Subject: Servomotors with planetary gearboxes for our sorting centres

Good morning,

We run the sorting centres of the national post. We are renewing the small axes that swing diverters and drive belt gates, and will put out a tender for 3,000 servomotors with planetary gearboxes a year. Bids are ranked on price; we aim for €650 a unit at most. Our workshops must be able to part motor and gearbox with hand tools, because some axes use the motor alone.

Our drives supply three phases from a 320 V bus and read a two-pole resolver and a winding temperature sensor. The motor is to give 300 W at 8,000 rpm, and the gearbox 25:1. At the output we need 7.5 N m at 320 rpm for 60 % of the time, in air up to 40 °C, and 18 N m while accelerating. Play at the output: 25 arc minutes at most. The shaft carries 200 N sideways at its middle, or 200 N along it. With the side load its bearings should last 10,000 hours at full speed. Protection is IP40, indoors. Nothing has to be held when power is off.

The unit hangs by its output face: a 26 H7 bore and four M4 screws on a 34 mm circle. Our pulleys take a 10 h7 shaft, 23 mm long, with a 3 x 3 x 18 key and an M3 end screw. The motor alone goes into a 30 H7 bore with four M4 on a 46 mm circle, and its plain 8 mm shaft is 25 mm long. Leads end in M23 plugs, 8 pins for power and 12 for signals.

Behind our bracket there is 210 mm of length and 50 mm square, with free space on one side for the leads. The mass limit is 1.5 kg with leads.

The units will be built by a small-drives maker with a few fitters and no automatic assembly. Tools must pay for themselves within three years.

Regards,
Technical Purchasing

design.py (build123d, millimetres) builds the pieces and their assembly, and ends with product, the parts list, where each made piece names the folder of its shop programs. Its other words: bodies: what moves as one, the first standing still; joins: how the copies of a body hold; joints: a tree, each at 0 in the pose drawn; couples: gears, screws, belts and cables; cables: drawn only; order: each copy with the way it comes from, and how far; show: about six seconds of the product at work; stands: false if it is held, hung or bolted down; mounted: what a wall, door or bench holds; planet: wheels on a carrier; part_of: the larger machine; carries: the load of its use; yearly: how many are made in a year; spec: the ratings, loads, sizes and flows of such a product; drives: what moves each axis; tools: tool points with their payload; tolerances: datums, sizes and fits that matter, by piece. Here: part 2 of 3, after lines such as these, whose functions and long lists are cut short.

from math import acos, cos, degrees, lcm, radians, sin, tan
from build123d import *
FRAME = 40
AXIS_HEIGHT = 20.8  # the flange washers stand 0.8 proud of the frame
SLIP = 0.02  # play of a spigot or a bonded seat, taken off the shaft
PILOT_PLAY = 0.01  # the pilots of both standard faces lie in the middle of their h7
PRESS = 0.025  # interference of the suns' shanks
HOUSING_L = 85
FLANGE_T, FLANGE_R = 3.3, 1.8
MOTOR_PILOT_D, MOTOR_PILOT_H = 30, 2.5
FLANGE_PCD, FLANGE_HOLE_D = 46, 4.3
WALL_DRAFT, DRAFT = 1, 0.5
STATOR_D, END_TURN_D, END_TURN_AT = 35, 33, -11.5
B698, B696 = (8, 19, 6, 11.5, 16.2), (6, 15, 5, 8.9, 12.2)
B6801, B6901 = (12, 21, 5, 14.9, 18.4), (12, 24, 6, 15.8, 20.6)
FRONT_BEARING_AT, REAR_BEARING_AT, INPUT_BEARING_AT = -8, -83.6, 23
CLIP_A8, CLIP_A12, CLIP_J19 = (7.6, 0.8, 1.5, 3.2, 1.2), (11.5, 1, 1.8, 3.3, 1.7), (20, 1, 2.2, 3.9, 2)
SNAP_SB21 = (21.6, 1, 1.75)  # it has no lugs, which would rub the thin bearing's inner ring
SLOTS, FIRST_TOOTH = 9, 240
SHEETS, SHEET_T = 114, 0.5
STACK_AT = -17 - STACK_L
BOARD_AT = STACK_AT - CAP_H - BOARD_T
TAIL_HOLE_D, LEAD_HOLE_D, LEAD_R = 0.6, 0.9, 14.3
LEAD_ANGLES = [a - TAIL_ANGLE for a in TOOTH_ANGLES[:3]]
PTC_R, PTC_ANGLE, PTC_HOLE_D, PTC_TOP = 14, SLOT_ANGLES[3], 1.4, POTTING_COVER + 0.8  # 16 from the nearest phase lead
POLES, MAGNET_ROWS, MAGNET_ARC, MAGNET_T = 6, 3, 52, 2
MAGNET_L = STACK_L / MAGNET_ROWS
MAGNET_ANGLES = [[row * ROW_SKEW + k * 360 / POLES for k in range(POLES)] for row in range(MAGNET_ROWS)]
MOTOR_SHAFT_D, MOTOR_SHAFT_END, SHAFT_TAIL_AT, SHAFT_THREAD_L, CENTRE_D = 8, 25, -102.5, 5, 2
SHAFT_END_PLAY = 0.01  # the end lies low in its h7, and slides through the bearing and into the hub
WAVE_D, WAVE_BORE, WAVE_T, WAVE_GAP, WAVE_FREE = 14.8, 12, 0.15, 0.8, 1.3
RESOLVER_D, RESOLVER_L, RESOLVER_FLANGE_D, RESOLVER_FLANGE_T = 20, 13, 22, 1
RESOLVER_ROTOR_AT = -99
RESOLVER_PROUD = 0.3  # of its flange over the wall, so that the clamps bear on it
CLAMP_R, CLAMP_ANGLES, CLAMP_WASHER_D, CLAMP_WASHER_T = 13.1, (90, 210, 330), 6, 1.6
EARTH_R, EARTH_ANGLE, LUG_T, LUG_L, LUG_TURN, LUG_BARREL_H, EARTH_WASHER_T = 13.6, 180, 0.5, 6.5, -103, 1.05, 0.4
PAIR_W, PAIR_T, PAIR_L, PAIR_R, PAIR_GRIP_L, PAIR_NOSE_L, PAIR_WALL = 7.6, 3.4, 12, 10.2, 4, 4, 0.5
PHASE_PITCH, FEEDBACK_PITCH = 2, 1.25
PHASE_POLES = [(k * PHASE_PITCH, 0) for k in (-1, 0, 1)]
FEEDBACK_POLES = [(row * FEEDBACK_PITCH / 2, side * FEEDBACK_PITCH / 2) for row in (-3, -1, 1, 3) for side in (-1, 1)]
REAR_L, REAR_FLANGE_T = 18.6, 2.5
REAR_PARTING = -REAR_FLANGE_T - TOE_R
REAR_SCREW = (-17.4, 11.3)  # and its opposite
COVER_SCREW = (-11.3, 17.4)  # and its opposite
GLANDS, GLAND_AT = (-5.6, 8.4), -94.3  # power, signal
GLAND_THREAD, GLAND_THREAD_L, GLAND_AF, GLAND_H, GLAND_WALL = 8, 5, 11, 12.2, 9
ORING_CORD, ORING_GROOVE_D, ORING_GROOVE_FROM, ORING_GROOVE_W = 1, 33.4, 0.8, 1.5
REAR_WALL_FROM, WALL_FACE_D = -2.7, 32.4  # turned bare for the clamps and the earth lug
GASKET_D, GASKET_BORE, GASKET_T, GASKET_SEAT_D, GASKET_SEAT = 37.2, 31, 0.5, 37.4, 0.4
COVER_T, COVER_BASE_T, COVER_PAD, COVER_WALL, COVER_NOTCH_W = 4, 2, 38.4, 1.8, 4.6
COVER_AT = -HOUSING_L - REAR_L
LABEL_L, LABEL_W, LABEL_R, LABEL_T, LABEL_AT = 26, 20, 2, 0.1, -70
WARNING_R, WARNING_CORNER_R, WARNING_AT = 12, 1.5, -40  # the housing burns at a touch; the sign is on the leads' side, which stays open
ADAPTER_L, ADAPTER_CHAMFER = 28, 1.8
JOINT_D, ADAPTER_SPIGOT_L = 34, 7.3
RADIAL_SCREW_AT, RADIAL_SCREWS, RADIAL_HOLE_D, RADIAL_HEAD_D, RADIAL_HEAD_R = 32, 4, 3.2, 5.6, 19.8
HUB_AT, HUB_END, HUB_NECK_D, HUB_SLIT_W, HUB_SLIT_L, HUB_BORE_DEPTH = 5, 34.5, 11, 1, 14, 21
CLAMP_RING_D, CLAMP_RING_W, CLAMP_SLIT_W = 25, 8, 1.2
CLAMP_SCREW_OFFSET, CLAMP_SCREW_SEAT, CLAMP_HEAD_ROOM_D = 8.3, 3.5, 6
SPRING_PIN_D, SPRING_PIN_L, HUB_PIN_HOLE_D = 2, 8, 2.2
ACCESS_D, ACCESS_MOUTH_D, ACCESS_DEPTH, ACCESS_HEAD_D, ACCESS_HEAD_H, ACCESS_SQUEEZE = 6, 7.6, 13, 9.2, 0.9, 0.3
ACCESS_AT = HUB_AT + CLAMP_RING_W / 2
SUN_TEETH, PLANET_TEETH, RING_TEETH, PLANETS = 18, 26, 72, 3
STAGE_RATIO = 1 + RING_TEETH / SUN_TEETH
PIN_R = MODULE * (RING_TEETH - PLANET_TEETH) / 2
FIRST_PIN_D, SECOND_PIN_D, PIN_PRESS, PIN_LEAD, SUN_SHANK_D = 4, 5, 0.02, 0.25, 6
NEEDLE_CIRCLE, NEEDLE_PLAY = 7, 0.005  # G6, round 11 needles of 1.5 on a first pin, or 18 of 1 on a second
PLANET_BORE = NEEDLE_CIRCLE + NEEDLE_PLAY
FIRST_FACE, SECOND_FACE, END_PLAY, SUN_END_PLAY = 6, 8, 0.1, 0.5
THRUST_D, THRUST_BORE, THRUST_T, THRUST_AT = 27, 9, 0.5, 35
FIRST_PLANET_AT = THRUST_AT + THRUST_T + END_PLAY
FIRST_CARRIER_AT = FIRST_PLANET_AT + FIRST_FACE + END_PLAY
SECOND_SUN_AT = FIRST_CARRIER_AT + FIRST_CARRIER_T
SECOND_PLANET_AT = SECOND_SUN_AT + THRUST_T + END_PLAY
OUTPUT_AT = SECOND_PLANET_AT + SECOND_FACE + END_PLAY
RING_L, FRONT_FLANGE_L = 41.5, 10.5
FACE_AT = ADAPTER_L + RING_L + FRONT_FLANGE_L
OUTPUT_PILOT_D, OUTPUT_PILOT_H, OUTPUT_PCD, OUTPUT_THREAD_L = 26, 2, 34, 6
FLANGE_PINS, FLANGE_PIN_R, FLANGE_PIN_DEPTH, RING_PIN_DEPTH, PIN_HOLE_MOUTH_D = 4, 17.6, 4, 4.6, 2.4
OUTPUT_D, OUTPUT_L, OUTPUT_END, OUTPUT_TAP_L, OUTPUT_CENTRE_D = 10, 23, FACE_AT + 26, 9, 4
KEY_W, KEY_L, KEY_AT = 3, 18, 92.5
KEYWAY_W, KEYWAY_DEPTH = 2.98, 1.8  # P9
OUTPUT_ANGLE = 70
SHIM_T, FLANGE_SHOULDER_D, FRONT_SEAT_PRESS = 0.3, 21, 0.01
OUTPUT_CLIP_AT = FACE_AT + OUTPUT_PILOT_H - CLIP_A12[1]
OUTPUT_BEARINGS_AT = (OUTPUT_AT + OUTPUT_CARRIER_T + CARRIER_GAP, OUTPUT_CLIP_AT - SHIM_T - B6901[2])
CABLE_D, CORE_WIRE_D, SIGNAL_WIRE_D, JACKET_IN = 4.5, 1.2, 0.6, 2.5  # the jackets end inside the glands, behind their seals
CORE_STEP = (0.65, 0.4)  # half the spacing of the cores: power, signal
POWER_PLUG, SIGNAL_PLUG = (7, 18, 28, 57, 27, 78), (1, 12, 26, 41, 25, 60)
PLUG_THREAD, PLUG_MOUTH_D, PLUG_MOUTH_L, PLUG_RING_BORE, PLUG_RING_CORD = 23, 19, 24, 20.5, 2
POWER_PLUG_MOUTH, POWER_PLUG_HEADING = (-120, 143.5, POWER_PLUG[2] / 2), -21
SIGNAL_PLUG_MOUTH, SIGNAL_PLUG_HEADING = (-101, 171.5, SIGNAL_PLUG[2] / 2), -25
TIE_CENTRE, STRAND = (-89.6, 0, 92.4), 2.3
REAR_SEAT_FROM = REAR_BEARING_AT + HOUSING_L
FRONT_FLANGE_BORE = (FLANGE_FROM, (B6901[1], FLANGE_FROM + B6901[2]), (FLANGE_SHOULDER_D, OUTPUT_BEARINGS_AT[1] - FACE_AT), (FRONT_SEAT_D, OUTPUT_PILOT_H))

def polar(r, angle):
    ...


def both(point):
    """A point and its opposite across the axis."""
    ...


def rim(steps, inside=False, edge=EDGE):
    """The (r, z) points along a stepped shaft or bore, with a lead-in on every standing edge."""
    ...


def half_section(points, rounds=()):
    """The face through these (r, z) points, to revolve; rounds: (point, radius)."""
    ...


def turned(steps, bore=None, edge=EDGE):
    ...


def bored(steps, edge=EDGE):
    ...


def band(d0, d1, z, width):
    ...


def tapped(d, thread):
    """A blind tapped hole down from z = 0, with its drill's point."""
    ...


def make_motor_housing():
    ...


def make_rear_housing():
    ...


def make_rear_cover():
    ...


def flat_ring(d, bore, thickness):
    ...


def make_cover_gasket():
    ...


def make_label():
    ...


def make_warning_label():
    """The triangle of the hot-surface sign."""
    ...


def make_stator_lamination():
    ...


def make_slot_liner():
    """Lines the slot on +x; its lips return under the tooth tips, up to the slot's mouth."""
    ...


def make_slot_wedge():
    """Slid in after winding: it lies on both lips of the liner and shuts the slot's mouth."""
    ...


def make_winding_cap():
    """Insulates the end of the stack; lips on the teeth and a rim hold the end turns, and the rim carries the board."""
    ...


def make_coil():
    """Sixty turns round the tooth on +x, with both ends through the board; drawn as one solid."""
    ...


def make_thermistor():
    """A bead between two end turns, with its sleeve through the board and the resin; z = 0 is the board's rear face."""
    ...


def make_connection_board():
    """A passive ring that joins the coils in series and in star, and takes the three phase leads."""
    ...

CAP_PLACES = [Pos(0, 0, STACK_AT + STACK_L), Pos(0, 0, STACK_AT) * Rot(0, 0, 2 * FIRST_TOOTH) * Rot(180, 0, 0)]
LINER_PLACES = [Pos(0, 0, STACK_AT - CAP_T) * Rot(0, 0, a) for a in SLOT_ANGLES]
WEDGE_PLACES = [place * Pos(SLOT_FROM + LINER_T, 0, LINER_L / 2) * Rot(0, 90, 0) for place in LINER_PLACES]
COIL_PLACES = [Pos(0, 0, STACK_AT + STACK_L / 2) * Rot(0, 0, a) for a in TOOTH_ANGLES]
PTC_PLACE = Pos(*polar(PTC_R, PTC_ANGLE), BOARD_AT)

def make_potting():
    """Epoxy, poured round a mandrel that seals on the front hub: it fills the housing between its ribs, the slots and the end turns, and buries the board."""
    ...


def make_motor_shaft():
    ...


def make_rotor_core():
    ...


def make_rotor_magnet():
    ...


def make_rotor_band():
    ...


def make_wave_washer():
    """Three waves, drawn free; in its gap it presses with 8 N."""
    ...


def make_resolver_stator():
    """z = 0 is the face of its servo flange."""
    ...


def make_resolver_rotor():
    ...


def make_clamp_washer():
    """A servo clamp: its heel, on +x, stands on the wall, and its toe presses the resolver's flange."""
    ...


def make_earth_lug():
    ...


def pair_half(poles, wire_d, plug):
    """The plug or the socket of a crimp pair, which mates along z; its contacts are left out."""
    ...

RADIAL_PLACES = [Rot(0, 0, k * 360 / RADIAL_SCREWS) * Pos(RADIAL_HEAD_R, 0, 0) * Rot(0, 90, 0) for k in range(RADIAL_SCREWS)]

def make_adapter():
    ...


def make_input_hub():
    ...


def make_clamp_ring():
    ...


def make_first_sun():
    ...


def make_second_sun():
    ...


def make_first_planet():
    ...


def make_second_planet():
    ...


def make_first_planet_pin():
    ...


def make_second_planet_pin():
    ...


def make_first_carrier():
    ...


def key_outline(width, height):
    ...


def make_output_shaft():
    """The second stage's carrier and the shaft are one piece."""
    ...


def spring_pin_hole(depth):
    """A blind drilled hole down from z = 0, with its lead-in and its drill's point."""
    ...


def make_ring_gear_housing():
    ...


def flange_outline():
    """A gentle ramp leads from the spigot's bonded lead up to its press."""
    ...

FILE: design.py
def make_front_flange():
    with BuildPart() as flange:
        revolve(half_section(flange_outline() + rim(FRONT_FLANGE_BORE, True)[::-1]), Axis.Z)
        with Locations(Pos(0, 0, -FRONT_FLANGE_L) * Rot(180, 0, 0)), PolarLocations(FLANGE_PIN_R, FLANGE_PINS):
            add(spring_pin_hole(FLANGE_PIN_DEPTH), mode=Mode.SUBTRACT)
        with PolarLocations(OUTPUT_PCD / 2, 4, 45):
            add(tapped(4, OUTPUT_THREAD_L), mode=Mode.SUBTRACT)
    return flange.part


def make_thrust_washer():
    return flat_ring(THRUST_D, THRUST_BORE, THRUST_T)


# ---------------------------------------------------------------- standard parts

def ball_track(bearing, play=0.0):
    """The section of the ring that the balls sweep."""
    _, _, width, inner_land, outer_land = bearing
    with BuildSketch(Plane.XZ) as track:
        with Locations(((inner_land + outer_land) / 4, width / 2)):
            Circle((outer_land - inner_land) / 4 + 0.5 + play)
    return track.sketch


def inner_ring(bearing):
    bore, _, width, land, _ = bearing
    with BuildPart() as ring:
        revolve(half_section([*rim((0, (bore, width)), True), (land / 2, width), (land / 2, 0)]), Axis.Z)
        revolve(ball_track(bearing, 0.02), Axis.Z, mode=Mode.SUBTRACT)
    return ring.part


def outer_ring(bearing):
    """With its balls and both seals, which lie below the rings' faces."""
    _, d, width, inner_land, land = bearing
    seal, lip = 0.3, inner_land / 2 + 0.05
    with BuildPart() as ring:
        revolve(half_section([*rim((0, (d, width))), (land / 2, width), (land / 2, width - seal), (lip, width - seal), (lip, seal), (land / 2, seal), (land / 2, 0)]), Axis.Z)
        revolve(ball_track(bearing), Axis.Z)
    return ring.part


def circlip(sizes, inside):
    groove_d, thickness, width, lug_h, hole_d = sizes
    way, gap = (-1, 26) if inside else (1, 24)
    r, eye = groove_d / 2, hole_d / 2 + 0.7
    eye_r = r + way * (lug_h - eye)
    with BuildPart() as clip:
        with BuildSketch():
            Circle(max(r, r + way * width))
            Circle(min(r, r + way * width), mode=Mode.SUBTRACT)
            Polygon((0, 0), polar(FRAME, -gap), polar(FRAME, gap), align=None, mode=Mode.SUBTRACT)
            with Locations(polar(eye_r, -gap), polar(eye_r, gap)):
                Circle(eye)
                Circle(hole_d / 2, mode=Mode.SUBTRACT)
        extrude(amount=thickness)
    return clip.part


def snap_ring(sizes):
    groove_d, thickness, width = sizes
    with BuildPart() as ring:
        revolve(band(groove_d - 2 * width, groove_d, 0, thickness), Axis.Z, 330)
    return ring.part


def make_spring_pin():
    """ISO 8752, drawn as it sits in its hole."""
    with BuildPart() as pin:
        revolve(half_section([*rim((0, (SPRING_PIN_D, SPRING_PIN_L)), edge=0.2), (0.6, SPRING_PIN_L), (0.6, 0)]), Axis.Z)
        Box(SPRING_PIN_D, 0.2, SPRING_PIN_L, align=(Align.MIN, Align.CENTER, Align.MIN), mode=Mode.SUBTRACT)
    return pin.part


def cap_screw(d, length):
    head_d, key = {2: (3.8, 1.5), 2.5: (4.5, 2), 3: (5.5, 2.5), 4: (7, 3)}[d]
    r, head_r, tip, top = d / 2, head_d / 2, 0.12 * d, 0.1 * d
    with BuildPart() as screw:
        revolve(half_section([(0, -length), (r - tip, -length), (r, tip - length), (r, 0), (head_r, 0), (head_r, d), (0, d)], [((head_r, d), 1.5 * top)]), Axis.Z)
        with BuildSketch(Plane.XY.offset(d)):
            RegularPolygon(key / 2, 6, major_radius=False)
        extrude(amount=-0.55 * d, mode=Mode.SUBTRACT)
    return screw.part


def make_radial_screw():
    """ISO 14581 M3 x 8, with a T10 socket."""
    head_r = RADIAL_HEAD_D / 2
    with BuildPart() as screw:
        revolve(half_section([(0, -8), (1.2, -8), (1.5, -7.7), (1.5, 1.5 - head_r), (head_r, 0), (0, 0)]), Axis.Z)
        with BuildSketch():
            Circle(1.4)
            with PolarLocations(1.55, 6):
                Circle(0.55, mode=Mode.SUBTRACT)
        extrude(amount=-1, mode=Mode.SUBTRACT)
    return screw.part


def make_spring_washer():
    with BuildPart() as washer:
        add(flat_ring(7, 4.1, 1.2))
        Box(4, 0.4, 4, align=(Align.MIN, Align.CENTER, Align.CENTER), mode=Mode.SUBTRACT)
    return washer.part


def make_resolver_nut():
    with BuildPart() as nut:
        with BuildSketch():
            RegularPolygon(3.5, 6, major_radius=False)
        extrude(amount=2)
        revolve(half_section([(2, 0), (3.5, 0), (4.1, 0.45), (4.1, 1.55), (3.5, 2), (2, 2)]), Axis.Z, mode=Mode.INTERSECT)
    return nut.part


def needle_set(pin_d, face):
    """A full set of needles, drawn as the ring that they fill against the planet's bore."""
    return flat_ring(PLANET_BORE, pin_d + NEEDLE_PLAY, face - 2 * END_PLAY)


def make_key():
    with BuildPart() as key:
        extrude(key_outline(KEY_W, OUTPUT_D / 2 - KEYWAY_DEPTH), KEY_W)
        chamfer(key.edges().group_by(Axis.X)[-1], 0.2)
    return key.part


def o_ring(bore, cord):
    with BuildPart() as ring:
        Torus((bore + cord) / 2, cord / 2)
    return ring.part


def make_access_plug():
    """Its head stands proud, and is undercut for a nail."""
    r, head_r = ACCESS_D / 2 + ACCESS_SQUEEZE, ACCESS_HEAD_D / 2
    with BuildPart() as plug:
        revolve(half_section([(0, -5), (r - 0.5, -5), (r, -4.2), (r, r - ACCESS_MOUTH_D / 2), (ACCESS_MOUTH_D / 2, 0), (head_r - 0.5, 0), (head_r, 0.4),
                              (head_r, ACCESS_HEAD_H), (0, ACCESS_HEAD_H)]), Axis.Z)
        with Locations((0, 0, -5)):
            Hole(ACCESS_D / 2 - 0.9, 4)
    return plug.part


def make_cable_gland():
    r, base, nut_from, nut_to = GLAND_AF / 2, 2.3, 5, 8.8
    with BuildPart() as gland:
        revolve(half_section([(0, -GLAND_THREAD_L), (GLAND_THREAD / 2 - 0.5, -GLAND_THREAD_L), (GLAND_THREAD / 2, 0.5 - GLAND_THREAD_L), (GLAND_THREAD / 2, 0),
                              (r - 0.7, 0), (r - 0.7, nut_from - 0.8), (r - 0.1, nut_from - 0.8), (r - 0.1, GLAND_H), (0, GLAND_H)], [((r - 0.1, GLAND_H), 2.2)]), Axis.Z)
        for z, height, turn in ((0, base, 0), (nut_from, nut_to - nut_from, -32)):
            with BuildSketch(Plane.XY.offset(z)) as flats:
                RegularPolygon(r, 6, major_radius=False, rotation=turn)
                fillet(flats.vertices(), 0.8)
            extrude(amount=height)
        with Locations((0, 0, GLAND_H)):
            CounterBoreHole(CABLE_D / 2 + 0.25, CABLE_D / 2 + 0.6, 6, GLAND_H + GLAND_THREAD_L)
    return gland.part


def make_gland_seal():
    return flat_ring(CABLE_D + 1.2, CABLE_D, 5.8)


def plug_shell(sizes):
    """Along z from the mouth: thread, seat of the ring, body, and the nut that clamps the cable."""
    nose, thread_end, body_d, body_end, nut_d, length = sizes
    body_from = thread_end + PLUG_RING_CORD
    with BuildPart() as shell:
        revolve(turned((0, (PLUG_THREAD - 1.4, nose), (PLUG_THREAD, thread_end), (PLUG_RING_BORE, body_from), (body_d, body_end), (nut_d - 3, body_end + 1.5),
                        (nut_d, length - 4)), edge=0.6), Axis.Z)
        revolve(half_section([(0, length - 5), (nut_d / 2, length - 5), (nut_d / 2, length), (0, length)], [((nut_d / 2, length), 3.5)]), Axis.Z)
        revolve(bored((0, (PLUG_MOUTH_D, PLUG_MOUTH_L + 6), (PLUG_MOUTH_D - 2, body_end), (CABLE_D, length))), Axis.Z, mode=Mode.SUBTRACT)
        for z in (body_end + 3, body_end + 4.6):
            revolve(band(nut_d - 0.6, FRAME, z, 0.7), Axis.Z, mode=Mode.SUBTRACT)
        for d, start, end in ((body_d, body_end - 11, body_end - 2), (nut_d, length - 11, length)):  # spanner flats
            with Locations((0, 0, start)), PolarLocations(d / 2 - 0.9, 2, 20):
                Box(2, d, end - start, align=(Align.MIN, Align.CENTER, Align.MIN), mode=Mode.SUBTRACT)
        with PolarLocations(PLUG_THREAD / 2 - 0.65, 3, 30):  # flats for a quick-lock sleeve
            Box(2, PLUG_THREAD, thread_end - 1, align=(Align.MIN, Align.CENTER, Align.MIN), mode=Mode.SUBTRACT)
        with Locations((0, PLUG_MOUTH_D / 2, 1)):  # coding key
            Box(2, 1.6, 10, align=(Align.CENTER, Align.CENTER, Align.MIN))
    return shell.part


def plug_insert(*circles):
    """circles: count, radius, diameter and first angle of each ring of pins."""
    with BuildPart() as insert:
        with BuildSketch(Plane.XY.offset(PLUG_MOUTH_L - 8)):
            Circle(PLUG_MOUTH_D / 2)
        extrude(amount=14)
        with BuildSketch(Plane.XY.offset(PLUG_MOUTH_L - 8)):
            for count, r, d, first in circles:
                with PolarLocations(r, count, first):
                    Circle(d / 2)
        extrude(amount=-9)
    return insert.part


def make_cable_tie():
    """Drawn tight round four strands of the coiled leads."""
    inner = 2 * STRAND + CABLE_D
    with BuildPart() as tie:
        with BuildSketch():
            RectangleRounded(inner + 2, inner + 2, CABLE_D / 2 + 1)
            RectangleRounded(inner, inner, CABLE_D / 2, mode=Mode.SUBTRACT)
        extrude(amount=1.25, both=True)
        with Locations((1.5, -inner / 2 - 1.9, 0)):
            Box(4, 3.4, 4.2)
            Box(1.2, 2, 2.7, align=(Align.CENTER, Align.MAX, Align.CENTER), mode=Mode.SUBTRACT)
    return tie.part


# ---------------------------------------------------------------- places

UNIT = Pos(0, 0, AXIS_HEIGHT) * Plane.YZ.location
BACK = Rot(180, 0, 0)
SUN_PHASE = 180 / SUN_TEETH  # a planet with a tooth in the ring has one in the sun too
CARRIER_ANGLE = OUTPUT_ANGLE * STAGE_RATIO - SUN_PHASE


def at(station, x=0, y=0, turn=0):
    return UNIT * Pos(x, y, station) * Rot(0, 0, turn)


def planet_places(station, carrier_angle):
    """Each planet is turned so that it meshes with the ring and its sun."""
    angles = [carrier_angle + k * 360 / PLANETS for k in range(PLANETS)]
    return [at(station, *polar(PIN_R, a), a * (1 - RING_TEETH / PLANET_TEETH)) for a in angles]


def flange_places(back):
    return [at(-FLANGE_T - back, *polar(FLANGE_PCD / 2, 45 + 90 * k)) * BACK for k in range(4)]


def plug_place(mouth, heading):
    return Pos(mouth) * Rot(0, 0, heading) * Plane.YZ.location


WALL_AT = REAR_WALL_FROM - HOUSING_L
RESOLVER_AT = WALL_AT + RESOLVER_FLANGE_T - RESOLVER_PROUD
PAIR_AT = RESOLVER_AT - RESOLVER_L - PAIR_T / 2
PHASE_PLACE, FEEDBACK_PLACE = (Pos(PAIR_AT, side * PAIR_R, AXIS_HEIGHT) * Rot(0, 0, 90) for side in (-1, 1))
GLAND_TOP = FRAME / 2 - (REAR_PARTING - HOUSING_L - GLAND_AT - GLAND_AF / 2) * tan(radians(DRAFT))
GLAND_PLACES = [Pos(GLAND_AT, y, AXIS_HEIGHT + GLAND_TOP) * Rot(0, 0, turn) for y, turn in zip(GLANDS, (-5, 25))]
LUG_PLACE = at(WALL_AT, *polar(EARTH_R, EARTH_ANGLE), EARTH_ANGLE + LUG_TURN) * BACK
POWER_PLACE, SIGNAL_PLACE = plug_place(POWER_PLUG_MOUTH, POWER_PLUG_HEADING), plug_place(SIGNAL_PLUG_MOUTH, SIGNAL_PLUG_HEADING)
FIRST_PLANETS, SECOND_PLANETS = planet_places(FIRST_PLANET_AT, CARRIER_ANGLE), planet_places(SECOND_PLANET_AT, OUTPUT_ANGLE)
OUTPUT_BEARINGS = [at(station) for station in OUTPUT_BEARINGS_AT]

if __name__ == "__main__":
    lamination, liner, cap, coil, magnet = make_stator_lamination(), make_slot_liner(), make_winding_cap(), make_coil(), make_rotor_magnet()
    first_planet, second_planet, thrust_washer, label = make_first_planet(), make_second_planet(), make_thrust_washer(), make_label()
    first_pin, second_pin, wedge, spring_pin = make_first_planet_pin(), make_second_planet_pin(), make_slot_wedge(), make_spring_pin()
    gland, gland_seal, radial_screw = make_cable_gland(), make_gland_seal(), make_radial_screw()
    m2, m2_5, m4, clamp_washer = cap_screw(2, 6), cap_screw(2.5, 6), cap_screw(4, 10), make_clamp_washer()
    assembly = Compound(children=[
        at(0) * make_motor_housing(),  # Motor housing-1
        at(-HOUSING_L) * make_rear_housing(),  # Rear housing-1
        at(COVER_AT) * make_rear_cover(),  # Rear cover-1
        at(COVER_AT + (GASKET_SEAT - GASKET_T) / 2) * make_cover_gasket(),  # Cover gasket-1
        at(ORING_GROOVE_FROM + ORING_GROOVE_W / 2 - HOUSING_L) * o_ring(ORING_GROOVE_D - 0.4, ORING_CORD),  # Housing O-ring-1
        *[at(-HOUSING_L - REAR_FLANGE_T, *p) * BACK * m2_5 for p in both(REAR_SCREW)],  # Housing screw
        *[at(COVER_AT - COVER_BASE_T, *p) * BACK * m2 for p in both(COVER_SCREW)],  # Cover screw
        Pos(LABEL_AT, 0, AXIS_HEIGHT + FRAME / 2) * label,  # Label-1
        Pos(LABEL_AT, -FRAME / 2, AXIS_HEIGHT) * Rot(90, 0, 0) * label,  # Label-2
        Pos(WARNING_AT, 0, AXIS_HEIGHT + FRAME / 2) * make_warning_label(),  # Warning label-1
        *[at(STACK_AT + k * SHEET_T) * lamination for k in range(SHEETS)],  # Stator lamination
        *[UNIT * place * cap for place in CAP_PLACES],  # Winding cap
        *[UNIT * place * liner for place in LINER_PLACES],  # Slot liner
        *[UNIT * place * wedge for place in WEDGE_PLACES],  # Slot wedge
        *[UNIT * place * coil for place in COIL_PLACES],  # Stator coil
        UNIT * PTC_PLACE * make_thermistor(),  # Thermistor-1
        at(BOARD_AT) * make_connection_board(),  # Connection board-1
        UNIT * make_potting(),  # Stator potting-1
        at(0) * make_motor_shaft(),  # Motor shaft-1
        at(STACK_AT) * make_rotor_core(),  # Rotor core-1
        *[at(STACK_AT + row * MAGNET_L, turn=a) * magnet for row, angles in enumerate(MAGNET_ANGLES) for a in angles],  # Rotor magnet
        at(STACK_AT) * make_rotor_band(),  # Rotor band-1
        at(FRONT_BEARING_AT) * inner_ring(B698),  # Front bearing inner-1
        at(FRONT_BEARING_AT) * outer_ring(B698),  # Front bearing outer-1
        at(FRONT_BEARING_AT - CLIP_J19[1], turn=90) * circlip(CLIP_J19, True),  # Front bearing circlip-1
        at(FRONT_BEARING_AT + B698[2]) * circlip(CLIP_A8, False),  # Motor shaft circlip-1
        at(REAR_BEARING_AT) * inner_ring(B696),  # Rear bearing inner-1
        at(REAR_BEARING_AT) * outer_ring(B696),  # Rear bearing outer-1
        at(REAR_BEARING_AT - WAVE_GAP) * make_wave_washer(),  # Wave washer-1
        at(RESOLVER_AT) * make_resolver_stator(),  # Resolver stator-1
        at(RESOLVER_ROTOR_AT) * make_resolver_rotor(),  # Resolver rotor-1
        at(RESOLVER_ROTOR_AT) * BACK * make_resolver_nut(),  # Resolver nut-1
        *[at(WALL_AT, *polar(CLAMP_R, a), a) * BACK * clamp_washer for a in CLAMP_ANGLES],  # Clamp washer
        *[at(WALL_AT - RESOLVER_PROUD - CLAMP_WASHER_T, *polar(CLAMP_R, a)) * BACK * cap_screw(2, 5) for a in CLAMP_ANGLES],  # Resolver screw
        LUG_PLACE * make_earth_lug(),  # Earth lug-1
        LUG_PLACE * Pos(0, 0, LUG_T) * flat_ring(5.5, 2.7, EARTH_WASHER_T),  # Earth washer-1
        LUG_PLACE * Pos(0, 0, LUG_T + EARTH_WASHER_T) * cap_screw(2.5, 4),  # Earth screw-1
        PHASE_PLACE * pair_half(PHASE_POLES, CORE_WIRE_D, False),  # Phase socket-1
        PHASE_PLACE * pair_half(PHASE_POLES, CORE_WIRE_D, True),  # Phase plug-1
        FEEDBACK_PLACE * pair_half(FEEDBACK_POLES, SIGNAL_WIRE_D, False),  # Feedback socket-1
        FEEDBACK_PLACE * pair_half(FEEDBACK_POLES, SIGNAL_WIRE_D, True),  # Feedback plug-1
        *[place * gland for place in GLAND_PLACES],  # Cable gland
        *[place * Pos(0, 0, GLAND_H - 6) * gland_seal for place in GLAND_PLACES],  # Gland seal
        POWER_PLACE * plug_shell(POWER_PLUG),  # Power plug-1
        POWER_PLACE * plug_insert((4, 3.6, 2, 45), (4, 6.6, 1, 0)),  # Power plug insert-1
        SIGNAL_PLACE * plug_shell(SIGNAL_PLUG),  # Signal plug-1
        SIGNAL_PLACE * plug_insert((3, 2.2, 1, 90), (9, 6, 1, 10)),  # Signal plug insert-1
        *[place * Pos(0, 0, sizes[1] + PLUG_RING_CORD / 2) * o_ring(PLUG_RING_BORE, PLUG_RING_CORD) for place, sizes in ((POWER_PLACE, POWER_PLUG), (SIGNAL_PLACE, SIGNAL_PLUG))],  # Plug O-ring
        Pos(TIE_CENTRE) * make_cable_tie(),  # Cable tie-1
        at(0) * make_adapter(),  # Adapter-1
        *[place * flat_ring(9, 4.3, 0.8) for place in flange_places(0)],  # Flange washer
        *[place * make_spring_washer() for place in flange_places(0.8)],  # Spring washer
        *[place * m4 for place in flange_places(2)],  # Flange screw
        at(ACCESS_AT, FRAME / 2, CLAMP_SCREW_OFFSET) * Rot(0, 90, 0) * make_access_plug(),  # Access plug-1
        at(HUB_AT) * make_input_hub(),  # Input hub-1
        at(HUB_AT) * make_clamp_ring(),  # Clamp ring-1
        at(ACCESS_AT, CLAMP_SCREW_SEAT, CLAMP_SCREW_OFFSET) * Rot(0, 90, 0) * cap_screw(3, 10),  # Clamp screw-1
        at(ACCESS_AT, CLAMP_RING_D / 2) * Rot(0, -90, 0) * spring_pin,  # Clamp ring pin-1
        at(INPUT_BEARING_AT) * inner_ring(B6801),  # Input bearing inner-1
        at(INPUT_BEARING_AT) * outer_ring(B6801),  # Input bearing outer-1
        at(INPUT_BEARING_AT + B6801[2], turn=45) * snap_ring(SNAP_SB21),  # Input bearing snap ring-1
        at(HUB_END, turn=CARRIER_ANGLE * STAGE_RATIO - SUN_PHASE) * make_first_sun(),  # First sun-1
        at(THRUST_AT) * thrust_washer,  # Thrust washer-1
        *[place * first_planet for place in FIRST_PLANETS],  # First planet
        *[place * Pos(0, 0, END_PLAY) * needle_set(FIRST_PIN_D, FIRST_FACE) for place in FIRST_PLANETS],  # First needle bearing
        *[place * Pos(0, 0, 2 * END_PLAY) * first_pin for place in FIRST_PLANETS],  # First planet pin
        at(FIRST_CARRIER_AT, turn=CARRIER_ANGLE) * make_first_carrier(),  # First carrier-1
        at(SECOND_SUN_AT, turn=CARRIER_ANGLE) * make_second_sun(),  # Second sun-1
        at(SECOND_SUN_AT) * thrust_washer,  # Thrust washer-2
        *[place * second_planet for place in SECOND_PLANETS],  # Second planet
        *[place * Pos(0, 0, END_PLAY) * needle_set(SECOND_PIN_D, SECOND_FACE) for place in SECOND_PLANETS],  # Second needle bearing
        *[place * Pos(0, 0, 2 * END_PLAY) * second_pin for place in SECOND_PLANETS],  # Second planet pin
        at(OUTPUT_AT, turn=OUTPUT_ANGLE) * make_output_shaft(),  # Output shaft-1
        at(ADAPTER_L) * make_ring_gear_housing(),  # Ring gear housing-1
        *[at(RADIAL_SCREW_AT) * place * radial_screw for place in RADIAL_PLACES],  # Radial screw

        at(FACE_AT) * make_front_flange(),  # Front flange-1
        *[at(ADAPTER_L + RING_L + FLANGE_PIN_DEPTH - SPRING_PIN_L, *polar(FLANGE_PIN_R, a), a) * spring_pin for a in range(0, 360, 360 // FLANGE_PINS)],  # Flange pin
        *[place * inner_ring(B6901) for place in OUTPUT_BEARINGS],  # Output bearing inner
        *[place * outer_ring(B6901) for place in OUTPUT_BEARINGS],  # Output bearing outer
        at(OUTPUT_CLIP_AT - SHIM_T) * flat_ring(18, 12.1, SHIM_T),  # Output shim-1
        at(OUTPUT_CLIP_AT, turn=270) * circlip(CLIP_A12, False),  # Output shaft circlip-1
        at(KEY_AT, turn=OUTPUT_ANGLE) * make_key(),  # Key-1
    ])


# ---------------------------------------------------------------- product

X, Y, Z, MINUS_X, MINUS_Y, MINUS_Z = [1, 0, 0], [0, 1, 0], [0, 0, 1], [-1, 0, 0], [0, -1, 0], [0, 0, -1]
BLACK, NICKEL = "#2c2d2f paint", "nickel"
BEARING_SEAT = [0, 0.007]  # on the shafts, near k5
PILOT_BAND = [-PILOT_PLAY, PILOT_PLAY]  # h7 of the nominal size


def fit(point, size, ra=0.8, **more):
    return {"at": list(point), "size": size, "ra": ra, **more}


def level(point, place):
    return {"at": list(point), "place": place}


def pin_holes(depth):
    return [fit((*polar(PIN_R, k * 360 / PLANETS), depth / 2), [0, 0.006], position=0.02) for k in range(PLANETS)]


def copies(name, count):
    return [f"{name}-{k + 1}" for k in range(count)]


def made(name, material, finish, **more):
    return {name: {"folder": name.lower().replace(" ", "_"), "material": material, "finish": finish, **more}}


def bearing(name, number):
    return {f"{name} {ring}": {"bought": f"BEARING {number}"} for ring in ("inner", "outer")}


def clip(name):
    return {"bought": name, "material": "spring steel", "finish": "blackened steel", "flexible": True}


def male(d, pitch, start, end):
    return [{"male": True, "d": d, "pitch": pitch, "from": [0, 0, start], "to": [0, 0, end]}]


def put(names, way=None, travel=None, **more):
    return {"put": [names] if isinstance(names, str) else names, **({"from": way, "travel": travel} if way else {}), **more}


def hinge(name, on, moves, place):
    return {"name": name, "type": "hinge", "on": on, "moves": moves, "at": list(place.position), "axis": X}


def cable(d, finish, *points):
    return {"d": d, "finish": finish, "through": [["frame", list(p), list(Vector(way).normalized())] for p, way in points]}


def wire(d, colour, *points):
    """A core inside the motor; the points' heights count from the axis."""
    return cable(d, f"{colour} plastic", *[((x, y, z + AXIS_HEIGHT), way) for (x, y, z), way in points])


def s_bend(start, end, way):
    """Two arcs that lead from one straight run to another beside it."""
    start, end, way = Vector(start), Vector(end), Vector(way)
    chord = (end - start).normalized()
    return [(start, way), ((start + end) / 2, chord * 2 * way.dot(chord) - way), (end, way)]


def from_gland(k, across, along, end):
    """A core leaves its jacket, and swings over to this point below the gland."""
    x, y = GLAND_AT + along * CORE_STEP[k], GLANDS[k] + across * CORE_STEP[k]
    return [((x, y, FRAME / 2 - JACKET_IN), MINUS_Z), *s_bend((x, y, FRAME / 2 - GLAND_THREAD_L + (1 - along) * 1.3 * CORE_STEP[k]), end, MINUS_Z)]


def pole(side, point, z):
    """A point in line with one pole of the phase pair (side -1) or the feedback pair."""
    return Vector(PAIR_AT - point[1], side * PAIR_R + point[0], z)


def from_socket(side, point, radius):
    """A lead leaves its socket and turns forward, past the resolver's edge."""
    start = pole(side, point, -PAIR_L / 2)
    return [(start, MINUS_Z), (start + Vector(radius, 0, -radius), X)]


def to_board(k):
    first, turned_forward = from_socket(-1, PHASE_POLES[k], 3 * CORE_WIRE_D + 0.2)
    y, z = polar(LEAD_R, LEAD_ANGLES[k])
    window = (WALL_AT - 0.5, y, z)
    under = [((PAIR_AT + 8, -4.2, -10.7), (0.05, 1, -0.3)), ((PAIR_AT + 8.9, 4.4, -11.6), (0.15, 1, 0.1))]
    return [first, *([turned_forward, *under, (window, X)] if y > 1 else s_bend(turned_forward[0], window, X)), ((BOARD_AT, y, z), X)]


def to_resolver(k):
    entry = -49 + 5 * (k // 2)
    return [*from_socket(1, FEEDBACK_POLES[k], 3 + FEEDBACK_POLES[k][1]), ((PAIR_AT + 7.5 + FEEDBACK_POLES[k][1], *polar(RESOLVER_D / 2, entry)), (1, *polar(-1, entry)))]


def to_thermistor(k):
    first, turned_forward = from_socket(1, FEEDBACK_POLES[k], 2.6 + FEEDBACK_POLES[k][1])
    y, z = polar(PTC_R, PTC_ANGLE)
    z -= FEEDBACK_POLES[k][1] / FEEDBACK_PITCH * SIGNAL_WIRE_D
    return [first, *s_bend(turned_forward[0], (WALL_AT - 1.5 + 2.5 * FEEDBACK_POLES[k][1], y, z), X), ((BOARD_AT - PTC_TOP, y, z), X)]


def up_through_gland(k):
    return [((GLAND_AT, GLANDS[k], AXIS_HEIGHT + FRAME / 2 + rise), Z) for rise in (-JACKET_IN, GLAND_H + 1)]


def through_tie(i, j):
    return (TIE_CENTRE[0] + i * STRAND, TIE_CENTRE[1] + j * STRAND, TIE_CENTRE[2]), Z


def into_plug(place, sizes):
    return [((place * Pos(0, 0, z)).position, -Plane(place).z_dir) for z in (sizes[5] + 1, PLUG_MOUTH_L + 6)]


def planet_steps(stage):
    return [put(f"@{stage.lower()} planet {k + 1}", MINUS_X, 25) for k in range(PLANETS)]


def swing_in(k):
    """A flange screw is longer than its pocket: it goes into its hole tilted, with its head in the corner groove."""
    angle, swing_r = 45 + 90 * k, 55
    y, z = polar(FLANGE_PCD / 2 + swing_r, angle)
    return put(f"@flange screw {k + 1}", [0, *polar(1, angle)], 12, turn={"at": [0.4, y, z + AXIS_HEIGHT], "axis": [0, *polar(1, angle - 90)], "angle": 9})


PLANET_JOINTS = [(stage, carrier, drive, k + 1, place) for stage, carrier, drive, places in
                 (("Second", "output", "output", SECOND_PLANETS), ("First", "first carrier", "first carrier", FIRST_PLANETS)) for k, place in enumerate(places)]
LUG_END = LUG_PLACE * Pos(LUG_L, 0, LUG_BARREL_H)
GLAND_UNIT = "cable gland M8 x 1.25 with strain relief, nickel-plated brass and FKM, for cable 3 to 5"
POWER_UNIT, SIGNAL_UNIT = "M23 power plug, 8 pins, 630 V 30 A, keyed", "M23 signal plug, 12 pins, 160 V 7 A, keyed"
PHASE_PAIR, FEEDBACK_PAIR = "3 poles, 2 mm pitch, 800 V 8 A, 150 C", "8 poles, 1.25 mm pitch, 150 V 1 A, 150 C"
SPRING_PIN = {"bought": f"spring pin ISO 8752 {SPRING_PIN_D} x {SPRING_PIN_L}", "material": "spring steel", "finish": "blackened steel"}
RESOLVER_UNIT = "frameless resolver, size 08, two poles, 5 V 8 kHz, ratio 0.5"

product = {
    "name": "Servomotor with planetary gearbox",
    "yearly": 3000,
    "pieces": {
        **made("Motor housing", "aluminium A380", BLACK),
        **made("Rear housing", "aluminium A380", BLACK),
        **made("Rear cover", "aluminium A380", BLACK),
        **made("Cover gasket", "rubber FKM", "black rubber"),
        **made("Label", "PET", "white plastic"),
        **made("Stator lamination", "electrical steel M400-50A", "steel"),
        **made("Winding cap", "PPS-GF40", "#d9d2b8 plastic"),
        **made("Slot liner", "PET", "white plastic"),  # class F laminate of polyester film and fleece
        **made("Slot wedge", "PET", "white plastic"),  # the same laminate
        **made("Connection board", "FR4", "green plastic"),
        **made("Motor shaft", "alloy steel 42CrMo4", "steel"),
        **made("Rotor core", "free-cutting steel 11SMnPb30", "steel"),
        **made("Adapter", "aluminium 6061-T6", "aluminium"),
        **made("Input hub", "alloy steel 42CrMo4", "steel"),
        **made("Clamp ring", "alloy steel 42CrMo4", "blackened steel"),
        **made("First sun", "case-hardening steel 16MnCr5", "steel"),
        **made("Second sun", "case-hardening steel 16MnCr5", "steel"),
        **made("First planet", "case-hardening steel 16MnCr5", "steel"),
        **made("Second planet", "case-hardening steel 16MnCr5", "steel"),
        **made("First planet pin", "bearing steel 100Cr6", "steel"),
        **made("Second planet pin", "bearing steel 100Cr6", "steel"),
        **made("First carrier", "alloy steel 42CrMo4", "steel"),
        **made("Output shaft", "alloy steel 42CrMo4", "steel"),
        **made("Ring gear housing", "alloy steel 42CrMo4", "blackened steel"),
        **made("Front flange", "aluminium 6061-T6", "aluminium"),
        **made("Thrust washer", "spring steel", "steel"),
        "Stator coil": {"bought": "enamelled copper wire 0.28, class H, 60 turns, 2.25 ohms", "material": "copper", "finish": "copper", "grams": 4.5},
        "Stator potting": {"bought": "filled epoxy potting resin, class F", "material": "epoxy resin", "finish": "#6b4423 plastic", "grams": 25},
        "Thermistor": {"bought": "PTC thermistor 155 C, DIN 44081, double-sleeved for 4 kV", "finish": "blue plastic", "grams": 0.02},
        "Rotor magnet": {"bought": "NdFeB arc magnet N38UH, R9.2 x R7.2 x 19, 52 degrees", "material": "NdFeB", "finish": NICKEL, "grams": 2.1},
        "Rotor band": {"bought": "glass banding tape with epoxy, 0.2", "material": "glass fibre", "finish": "#c9b873 plastic", "grams": 1.2},
        # All bearings are sealed on both sides, and the output's have C3 clearance; the gears and needles run in 4 g of grease
        # The front, rear and input bearings have FKM seals and grease for 150 C
        **bearing("Front bearing", 698), **bearing("Rear bearing", 696), **bearing("Input bearing", 6801), **bearing("Output bearing", 6901),
        "Front bearing circlip": clip("circlip DIN 472 19 x 1"),
        "Motor shaft circlip": clip("circlip DIN 471 8 x 0.8"),
        "Input bearing snap ring": clip("snap ring SB 21 for bores, 21 x 1, without lugs"),
        "Output shaft circlip": clip("circlip DIN 471 12 x 1"),
        "Wave washer": clip("wave spring washer 14.8 x 12 x 0.15, 1.3 high, for a 15 mm bearing seat"),
        "Output shim": {"bought": "shim washer DIN 988 12 x 18 x 0.3", "material": "spring steel", "finish": "steel"},
        "Resolver stator": {"bought": RESOLVER_UNIT, "finish": "steel", "grams": 17},
        "Resolver rotor": {"bought": RESOLVER_UNIT, "finish": "steel", "grams": 6},
        # This nut and the resolver, cover, housing and clamp screws get thread lock
        "Resolver nut": {"bought": "ISO4035 M4"},
        "Clamp washer": {"bought": "servo clamp, diameter 6, for M2", "material": "stainless steel 303", "finish": "steel"},
        "Resolver screw": {"bought": "ISO4762 M2x5"},
        "Cover screw": {"bought": "ISO4762 M2x6", "finish": "blackened steel"},
        "Housing screw": {"bought": "ISO4762 M2.5x6", "finish": "blackened steel"},
        "Earth screw": {"bought": "ISO4762 M2.5x4"},
        "Earth washer": {"bought": "toothed lock washer DIN 6797 A 2.7", "material": "spring steel", "finish": "zinc steel"},
        "Earth lug": {"bought": "ring terminal DIN 46234 2.5 - 0.5", "material": "copper", "finish": "tin"},
        **{f"{name} {half}": {"bought": f"keyed crimp {half}, {ratings}", "material": "PPS-GF40", "finish": "black plastic", "grams": 0.3}
           for name, ratings in (("Phase", PHASE_PAIR), ("Feedback", FEEDBACK_PAIR)) for half in ("socket", "plug")},
        "Housing O-ring": {"bought": "ORING 33x1", "material": "rubber FKM"},
        # Each gland comes with an O-ring under its base
        "Cable gland": {"bought": GLAND_UNIT, "material": "brass C360", "finish": NICKEL, "grams": 7, "threads": male(GLAND_THREAD, 1.25, 0, -GLAND_THREAD_L)},
        "Gland seal": {"bought": GLAND_UNIT, "material": "rubber FKM", "finish": "black rubber", "grams": 0.1},
        "Power plug": {"bought": POWER_UNIT, "material": "zinc", "finish": NICKEL, "grams": 105},
        "Power plug insert": {"bought": POWER_UNIT, "material": "PBT-GF30 V0", "finish": "black plastic", "grams": 10},
        "Signal plug": {"bought": SIGNAL_UNIT, "material": "zinc", "finish": NICKEL, "grams": 70},
        "Signal plug insert": {"bought": SIGNAL_UNIT, "material": "PBT-GF30 V0", "finish": "black plastic", "grams": 7},
        "Plug O-ring": {"bought": "ORING 20.5x2", "material": "rubber FKM"},
        "Cable tie": {"bought": "cable tie 2.5 x 100", "material": "PA6", "finish": "black plastic", "grams": 0.3},
        "Warning label": {"bought": "hot-surface warning label ISO 7010 W017, polyester, for 150 C", "material": "PET", "finish": "yellow plastic", "grams": 0.03},
        "Flange screw": {"bought": "ISO4762 M4x10", "finish": "zinc steel"},
        "Flange washer": {"bought": "ISO7089 M4", "finish": "zinc steel"},
        "Spring washer": {"bought": "spring lock washer DIN 7980 4", "material": "spring steel", "finish": "zinc steel"},
        "Access plug": {"bought": "push-in sealing plug with a rim, for a 6 mm hole", "material": "silicone", "finish": "black rubber"},
        "Clamp screw": {"bought": "ISO4762 M3x10", "finish": "blackened steel"},
        "Clamp ring pin": SPRING_PIN,
        "Flange pin": SPRING_PIN,
        "Radial screw": {"bought": "countersunk Torx screw ISO 14581 M3x8, thread lock", "material": "bolt steel 23MnB4", "finish": "blackened steel", "threads": male(3, 0.5, -1.65, -8)},
        "First needle bearing": {"bought": "needle roller bearing of 11 loose rollers DIN 5402-3 1.5 x 5.8, grade G2", "material": "bearing steel 100Cr6", "finish": "steel", "grams": 0.9},
        "Second needle bearing": {"bought": "needle roller bearing of 18 loose rollers DIN 5402-3 1 x 7.8, grade G2", "material": "bearing steel 100Cr6", "finish": "steel", "grams": 0.9},
        "Key": {"bought": "parallel key DIN 6885 A 3 x 3 x 18", "material": "steel C45", "finish": "steel"},
    },
    # The second thrust washer lies loose, and the needles circle between pin and planet; each is listed with the piece that drags it
    "bodies": {
        "frame": ["Front flange-1"],
        "output": ["Output shaft-1", "Key-1", "Output shim-1", "Output shaft circlip-1", *copies("Output bearing inner", 2), *copies("Second planet pin", PLANETS)],
        "first carrier": ["First carrier-1", "Second sun-1", "Thrust washer-2", *copies("First planet pin", PLANETS)],
        "rotor": ["Motor shaft-1", "Rotor core-1", *copies("Rotor magnet", POLES * MAGNET_ROWS), "Rotor band-1", "Front bearing inner-1", "Rear bearing inner-1",
                  "Motor shaft circlip-1", "Resolver rotor-1", "Resolver nut-1", "Input hub-1", "Clamp ring-1", "Clamp screw-1", "Clamp ring pin-1", "Input bearing inner-1", "First sun-1"],
        **{f"{stage.lower()} planet {k}": [f"{stage} planet-{k}", f"{stage} needle bearing-{k}"] for stage, _, _, k, _ in PLANET_JOINTS},
    },
    "joins": [
        *[[f"Stator lamination-{k}", f"Stator lamination-{k + 1}", "glue"] for k in range(1, SHEETS)],  # baking varnish
        *[[f"Stator lamination-{k}", "Motor housing-1", "glue"] for k in (1, SHEETS // 2, SHEETS)],  # every sheet is bonded to the bore
        # Bond and resin cure at 100 C, so the housing grips them when cold and doesn't pull at them when hot; the resin keys the slots to the housing's ribs
        ["Winding cap-1", f"Stator lamination-{SHEETS}", "glue"], ["Winding cap-2", "Stator lamination-1", "glue"],
        *[[name, "Stator potting-1", "glue"] for name in (*copies("Winding cap", 2), *copies("Slot liner", SLOTS), *copies("Slot wedge", SLOTS),
                                                          *copies("Stator coil", SLOTS), "Thermistor-1", "Connection board-1", "Motor housing-1")],
        *[[name, "Connection board-1", "solder"] for name in copies("Stator coil", SLOTS)],
        *[[name, "Motor housing-1", "glue"] for name in copies("Label", 2)],
        ["Warning label-1", "Motor housing-1", "glue"],
        *[[f"{name} socket-1", "Resolver stator-1", "glue"] for name in ("Phase", "Feedback")],  # a dab of silicone, once the resolver is zeroed
        *[[f"{name} plug-1", f"{name} socket-1", "press"] for name in ("Phase", "Feedback")],  # its contacts grip it
        ["Rotor core-1", "Motor shaft-1", "glue"],  # retaining compound
        *[[name, "Rotor core-1", "glue"] for name in copies("Rotor magnet", POLES * MAGNET_ROWS)],
        *[["Rotor band-1", f"Rotor magnet-{1 + row * POLES}", "glue"] for row in range(MAGNET_ROWS)],  # it is cured onto every magnet
        # The inner rings are drawn size on size; the bands of ring and seat give up to 0.02 of interference
        ["Front bearing inner-1", "Motor shaft-1", "press"], ["Rear bearing inner-1", "Motor shaft-1", "press"],
        ["Front bearing circlip-1", "Motor housing-1", "snap"], ["Motor shaft circlip-1", "Motor shaft-1", "snap"],
        ["Input hub-1", "Motor shaft-1", "clamp"], ["Clamp ring-1", "Input hub-1", "clamp"], ["Clamp ring pin-1", "Clamp ring-1", "press"],
        ["Input bearing inner-1", "Input hub-1", "press"], ["Input bearing snap ring-1", "Adapter-1", "snap"], ["Access plug-1", "Adapter-1", "press"],
        ["First sun-1", "Input hub-1", "press"], ["Second sun-1", "First carrier-1", "press"],  # the second on its spline's tips; the flanks carry the torque
        *[[name, "First carrier-1", "press"] for name in copies("First planet pin", PLANETS)],
        *[[name, "Output shaft-1", "press"] for name in (*copies("Second planet pin", PLANETS), *copies("Output bearing inner", 2), "Key-1")],
        *[[name, "Front flange-1", "press"] for name in (*copies("Output bearing outer", 2), *copies("Flange pin", FLANGE_PINS))],
        *[[name, "Front flange-1", "glue"] for name in copies("Output bearing outer", 2)],  # retaining compound, since the aluminium seats open by 0.014 when warm
        ["Output shaft circlip-1", "Output shaft-1", "snap"],
        # The press, 0.013 to 0.04, centres the flange and holds it home with the bond; each pin takes 400 N of the peak torque, and bears 1400
        ["Front flange-1", "Ring gear housing-1", "press"], ["Front flange-1", "Ring gear housing-1", "glue"],
        *[[name, "Ring gear housing-1", "press"] for name in copies("Flange pin", FLANGE_PINS)],
    ],
    "joints": [
        hinge("output", "frame", "output", OUTPUT_BEARINGS[1]),
        hinge("first carrier", "frame", "first carrier", at(FIRST_CARRIER_AT)),  # it has no bearing: it floats, centred by the gears
        hinge("rotor", "frame", "rotor", at(FRONT_BEARING_AT)),
        *[hinge(f"{stage.lower()} planet {k}", carrier, f"{stage.lower()} planet {k}", place) for stage, carrier, _, k, place in PLANET_JOINTS],
    ],
    "couples": [
        *[{"follows": f"second planet {k}", "drive": "output", "ratio": -RING_TEETH / PLANET_TEETH, "between": [f"Second planet-{k}", "Ring gear housing-1"], "planet": True} for k in (1, 2, 3)],
        {"follows": "first carrier", "drive": "output", "ratio": STAGE_RATIO, "between": ["Second sun-1", "Second planet-1"], "planet": True},
        *[{"follows": f"first planet {k}", "drive": "first carrier", "ratio": -RING_TEETH / PLANET_TEETH, "between": [f"First planet-{k}", "Ring gear housing-1"], "planet": True} for k in (1, 2, 3)],
        {"follows": "rotor", "drive": "first carrier", "ratio": STAGE_RATIO, "between": ["First sun-1", "First planet-1"], "planet": True},
    ],
    # 0.36 N m x 25 x 0.94 at 8000 rpm; the drive limits the motor's 1.46 N m peak to the gearbox's 29 N m
    # That is the motor's rating on its heat sink. Hung by the gearbox it sheds about 75 W: rated torque at full speed for 70 % of the time, with the thermistor as guard
    "drives": [{"joint": "output", "by": ["Stator coil-1", "Rotor magnet-1"], "rated": 8.5, "peak": 29, "speed": 8000 * 6 / STAGE_RATIO ** 2, "brake": False}],
    "tools": [{"on": "Output shaft-1", "at": [OUTPUT_END - OUTPUT_L / 2, 0, AXIS_HEIGHT], "payload_kg": 20}],  # the shaft's rated side load of 200 N; the bearings last 42,000 h with it at the gearbox's rating speed of 100 rpm
    # Supply, all from the external servo drive, which has the mains fuse, limits the current and has the safe torque off:
    #   phases U, V, W: 320 V bus, 1.48 A, 5.9 A peak; power plug, power lead 4 x 0.34 mm2, phase plug and socket, connection board, nine coils in star
    #   earth: power plug, power lead, lug on the rear housing
    #   resolver: 5 V 8 kHz, 50 mA out, sine and cosine back; signal plug, three pairs of the signal lead, feedback plug and socket
    #   thermistor: 2.5 V sensing input; signal plug, the signal lead's fourth pair, feedback plug and socket
    # There is no brake, fan or stop button on the unit.
    # Phases and feedback keep to their own window and their own side; the contacts are clicked into their housings after threading
    # Both leads have cores and jackets of FEP, for 200 C
    # Each bundle lies in a glass-silicone sleeve for 4 kV
    "cables": [
        cable(CABLE_D, "black plastic", *up_through_gland(0), ((-92.6, -2, 68), (0.3, 0.6, 1)), through_tie(1, 1), ((-59, 3.5, 119), X), ((-31, 3.5, 90), (0, 0, -1)),
              ((-59.5, 1, 62.8), MINUS_X), through_tie(1, -1), ((-62, -2, 128), (1, 0.25, 0.45)), ((8, 42, 116), (1, 0.9, -0.7)), ((39, 86, 57), (0.1, 0.5, -1)),
              ((31, 106, 28), (-1, 0.35, -0.65)), ((-8, 111, 17), (-1, 0, -0.05)), *into_plug(POWER_PLACE, POWER_PLUG)),
        cable(CABLE_D, "black plastic", *up_through_gland(1), ((-93.7, 6.7, 69), (-0.1, -0.2, 1)), through_tie(-1, 1), ((-60, 0.5, 123), X), ((-28.6, -1, 90), (0, 0, -1)),
              ((-61, -4.8, 60), MINUS_X), through_tie(-1, -1), ((-64, -2, 132.5), (1, 0.25, 0.45)), ((11, 42, 119.5), (1, 0.9, -0.7)), ((43.5, 87, 57), (0.1, 0.5, -1)),
              ((36, 111, 23), (-1, 0.4, -0.65)), ((-8, 128, 11), (-1, 0.45, 0)), *into_plug(SIGNAL_PLACE, SIGNAL_PLUG)),
        *[wire(CORE_WIRE_D, colour, *route) for k, (colour, core) in enumerate((("white", (-1, -1)), ("red", (1, -1)), ("black", (1, 1))))
          for route in (from_gland(0, *core, pole(-1, PHASE_POLES[k], PAIR_L / 2)), to_board(k))],
        wire(CORE_WIRE_D, "#9acd32", *from_gland(0, -1, 1, LUG_END.position - Vector(0, 0, AXIS_HEIGHT))[:-1],
             (LUG_END.position - Vector(0, 0, AXIS_HEIGHT), -Plane(LUG_PLACE).x_dir)),
        *[wire(SIGNAL_WIRE_D, ("red", "yellow", "blue", "grey")[k // 2], *route) for k, point in enumerate(FEEDBACK_POLES)
          for route in (from_gland(1, 2 * point[0] / FEEDBACK_PITCH, -2 * point[1] / FEEDBACK_PITCH, pole(1, point, PAIR_L / 2)), to_resolver(k) if k < 6 else to_thermistor(k))],
    ],
    "order": [
        {"group": "stator", "steps": [
            put("Stator lamination-1"), *[put(name, X, 5) for name in copies("Stator lamination", SHEETS)[1:]],
            put("Winding cap-1", X, 10), put("Winding cap-2", MINUS_X, 10), put(copies("Slot liner", SLOTS), X, 70),
            put(copies("Stator coil", SLOTS), in_place="wound"), put(copies("Slot wedge", SLOTS), X, 70), put("Thermistor-1", MINUS_X, 10), put("Connection board-1", MINUS_X, 10)]},
        {"group": "rotor", "steps": [
            put("Motor shaft-1"), put("Rotor core-1", MINUS_X, 90),
            *[put(f"Rotor magnet-{k + 1}", [0, *polar(1, a + MAGNET_ARC / 2)], 10) for k, a in enumerate(sum(MAGNET_ANGLES, []))],
            put("Rotor band-1", in_place="wound"), put(["Rear bearing inner-1", "Rear bearing outer-1"], MINUS_X, 30)]},
        {"group": "rear end", "steps": [put("Rear housing-1"), put("Housing O-ring-1", X, 10), put("Wave washer-1", X, 10)]},
        {"group": "output carrier", "steps": [put("Output shaft-1"), put(copies("Second planet pin", PLANETS), MINUS_X, 10)]},
        {"group": "middle carrier", "steps": [put("First carrier-1"), put("Second sun-1", X, 10), put(copies("First planet pin", PLANETS), MINUS_X, 10)]},
        # The needles are greased into each planet round a dummy pin, which the carrier's pin pushes out
        *[{"group": f"{stage.lower()} planet {k}", "steps": [put(f"{stage} planet-{k}"), put(f"{stage} needle bearing-{k}", MINUS_X, 10)]} for stage, _, _, k, _ in PLANET_JOINTS],
        {"group": "clamp", "steps": [put("Clamp ring-1"), put("Clamp screw-1", Y, 20)]},
        {"group": "hub", "steps": [put("Input hub-1"), put("First sun-1", X, 15), put("@clamp", MINUS_X, 20), put("Clamp ring pin-1", Y, 12)]},
        {"group": "input", "steps": [put("Adapter-1"), put(["Input bearing inner-1", "Input bearing outer-1"], X, 20), put("Input bearing snap ring-1", X, 20), put("@hub", MINUS_X, 45)]},
        # The shaft is pressed in against a sleeve on the rear bearing's inner ring; the front bearing is pressed on both rings at once
        {"group": "gearbox", "steps": [
            put("Front flange-1"), put(copies("Flange pin", FLANGE_PINS), MINUS_X, 15), put(["Output bearing inner-1", "Output bearing outer-1"], MINUS_X, 15),
            put("@output carrier", MINUS_X, 50), put(["Output bearing inner-2", "Output bearing outer-2"], X, 35), *planet_steps("Second"),
            put("Ring gear housing-1", MINUS_X, 30), put("Output shim-1", X, 35), put("Output shaft circlip-1", X, 35),
            put("Thrust washer-2", MINUS_X, 30), put("@middle carrier", MINUS_X, 35), *planet_steps("First"),
            put("Thrust washer-1", MINUS_X, 15), put("@input", MINUS_X, 25),
            *[put(f"Radial screw-{k + 1}", [0, *polar(1, k * 360 / RADIAL_SCREWS)], 12) for k in range(RADIAL_SCREWS)]]},
        {"group": "power plug", "steps": [put(["Power plug-1", "Power plug insert-1"]), put("Plug O-ring-1", list(-Plane(POWER_PLACE).z_dir), 25)]},
        {"group": "signal plug", "steps": [put(["Signal plug-1", "Signal plug insert-1"]), put("Plug O-ring-2", list(-Plane(SIGNAL_PLACE).z_dir), 25)]},
        *[{"group": f"flange screw {k}", "steps": [put(f"Flange screw-{k}"), put(f"Spring washer-{k}", X, 12), put(f"Flange washer-{k}", X, 12)]} for k in (1, 2, 3, 4)],
        *[{"group": f"{name.lower()} pair", "steps": [put(f"{name} socket-1"), put(f"{name} plug-1", Z, 6)]} for name in ("Phase", "Feedback")],
        # The front bearing and its circlip go in while the housing is still open to its full bore
        put("Motor housing-1"), put(["Front bearing inner-1", "Front bearing outer-1"], MINUS_X, 90), put("Front bearing circlip-1", MINUS_X, 90),
        put("@stator", MINUS_X, 80), put("Stator potting-1", in_place="poured"),
        put("@rotor", MINUS_X, 120), put("Motor shaft circlip-1", X, 30), put("@rear end", MINUS_X, 30),
        *[put(f"Housing screw-{k + 1}", path=[[-6.1, 0, 0], [0, side * 10, 0]]) for k, side in enumerate((-1, 1))],
        put("Resolver rotor-1", MINUS_X, 20), put("Resolver nut-1", MINUS_X, 10), put("Resolver stator-1", MINUS_X, 20),
        put(copies("Clamp washer", 3), MINUS_X, 20), put(copies("Resolver screw", 3), MINUS_X, 25),
        put("Earth lug-1", MINUS_X, 20), put("Earth washer-1", MINUS_X, 20), put("Earth screw-1", MINUS_X, 25),
        *[put([f"Cable gland-{k}", f"Gland seal-{k}"], Z, 20) for k in (1, 2)],
        put("@power plug", Z, 40), put("@signal plug", Z, 40), put("@phase pair", MINUS_X, 10), put("@feedback pair", MINUS_X, 10),
        put("Cover gasket-1", MINUS_X, 5), put("Rear cover-1", MINUS_X, 10), put(copies("Cover screw", 2), MINUS_X, 10),
        put("Label-1", Z, 5), put("Label-2", MINUS_Y, 5), put("Warning label-1", Z, 5),
        *[swing_in(k) for k in range(4)], put("@gearbox", X, 35),  # the flange screws are tightened, then the clamp screw through its hole
        put("Access plug-1", Y, 10), put("Key-1", [0, *polar(1, OUTPUT_ANGLE)], 8), put("Cable tie-1", in_place="tied"),
    ],
    "tolerances": {
        "Motor housing": {"datums": [[0, 18, 0], [(MOTOR_PILOT_D - PILOT_PLAY) / 2, 0, 1]],
                          "features": [fit((B698[1] / 2, 0, FRONT_BEARING_AT + 3), "H7", position=0.03), fit((STATOR_D / 2, 0, STACK_AT + 20), "H7", 1.6, position=0.03),
                                       fit(((MOTOR_PILOT_D - PILOT_PLAY) / 2, 0, 1), PILOT_BAND, 1.6)]},
        "Rear housing": {"datums": [[0, 19, 0], [STATOR_D / 2 - SLIP / 2, 0, 2.8]], "features": [fit((B696[1] / 2, 0, REAR_SEAT_FROM + 2), "H7", position=0.03)]},
        "Motor shaft": {"features": [fit((B698[0] / 2, 0, FRONT_BEARING_AT + 3), BEARING_SEAT, 0.4), fit((B696[0] / 2, 0, REAR_BEARING_AT + 2), BEARING_SEAT, 0.4),
                                     fit(((MOTOR_SHAFT_D - SHAFT_END_PLAY) / 2, 0, MOTOR_SHAFT_END / 2), [-0.005, 0], 0.4)]},
        # The levels from the adapter's recess to the output carrier keep the gears' 0.4 of end play between 0.1 and 0.8
        "Adapter": {"datums": [[0, 18.5, ADAPTER_L], [(JOINT_D - SLIP) / 2, 0, ADAPTER_L + 1]],
                    "features": [fit((B6801[1] / 2, 0, INPUT_BEARING_AT + 2), "H7", position=0.03), fit((MOTOR_PILOT_D / 2, 0, 1.5), "H7", 1.6, position=0.03),
                                 level((12, 0, THRUST_AT), 0.04)]},
        "Input hub": {"features": [fit((B6801[0] / 2, 0, INPUT_BEARING_AT - HUB_AT + 2), BEARING_SEAT, 0.4), fit((SUN_SHANK_D / 2, 0, HUB_END - HUB_AT - 4), "H6"),
                                   fit((-(HUB_NECK_D - SLIP) / 2, 0, CLAMP_RING_W / 2), "h7", 1.6), fit((MOTOR_SHAFT_D / 2, 0, HUB_SLIT_L + 2), "H7")]},
        "Clamp ring": {"features": [fit((HUB_NECK_D / 2, 0, 1), "H7", 1.6)]},
        "First sun": {"features": [fit(((SUN_SHANK_D + PRESS) / 2, 0, -4), "h5", 0.4)]},
        **{f"{stage} planet": {"datums": [[4.3, 0, 0]], "features": [fit((PLANET_BORE / 2, 0, 3), "H6", 0.2), level((4.3, 0, face), 0.02)]}
           for stage, face in (("First", FIRST_FACE), ("Second", SECOND_FACE))},
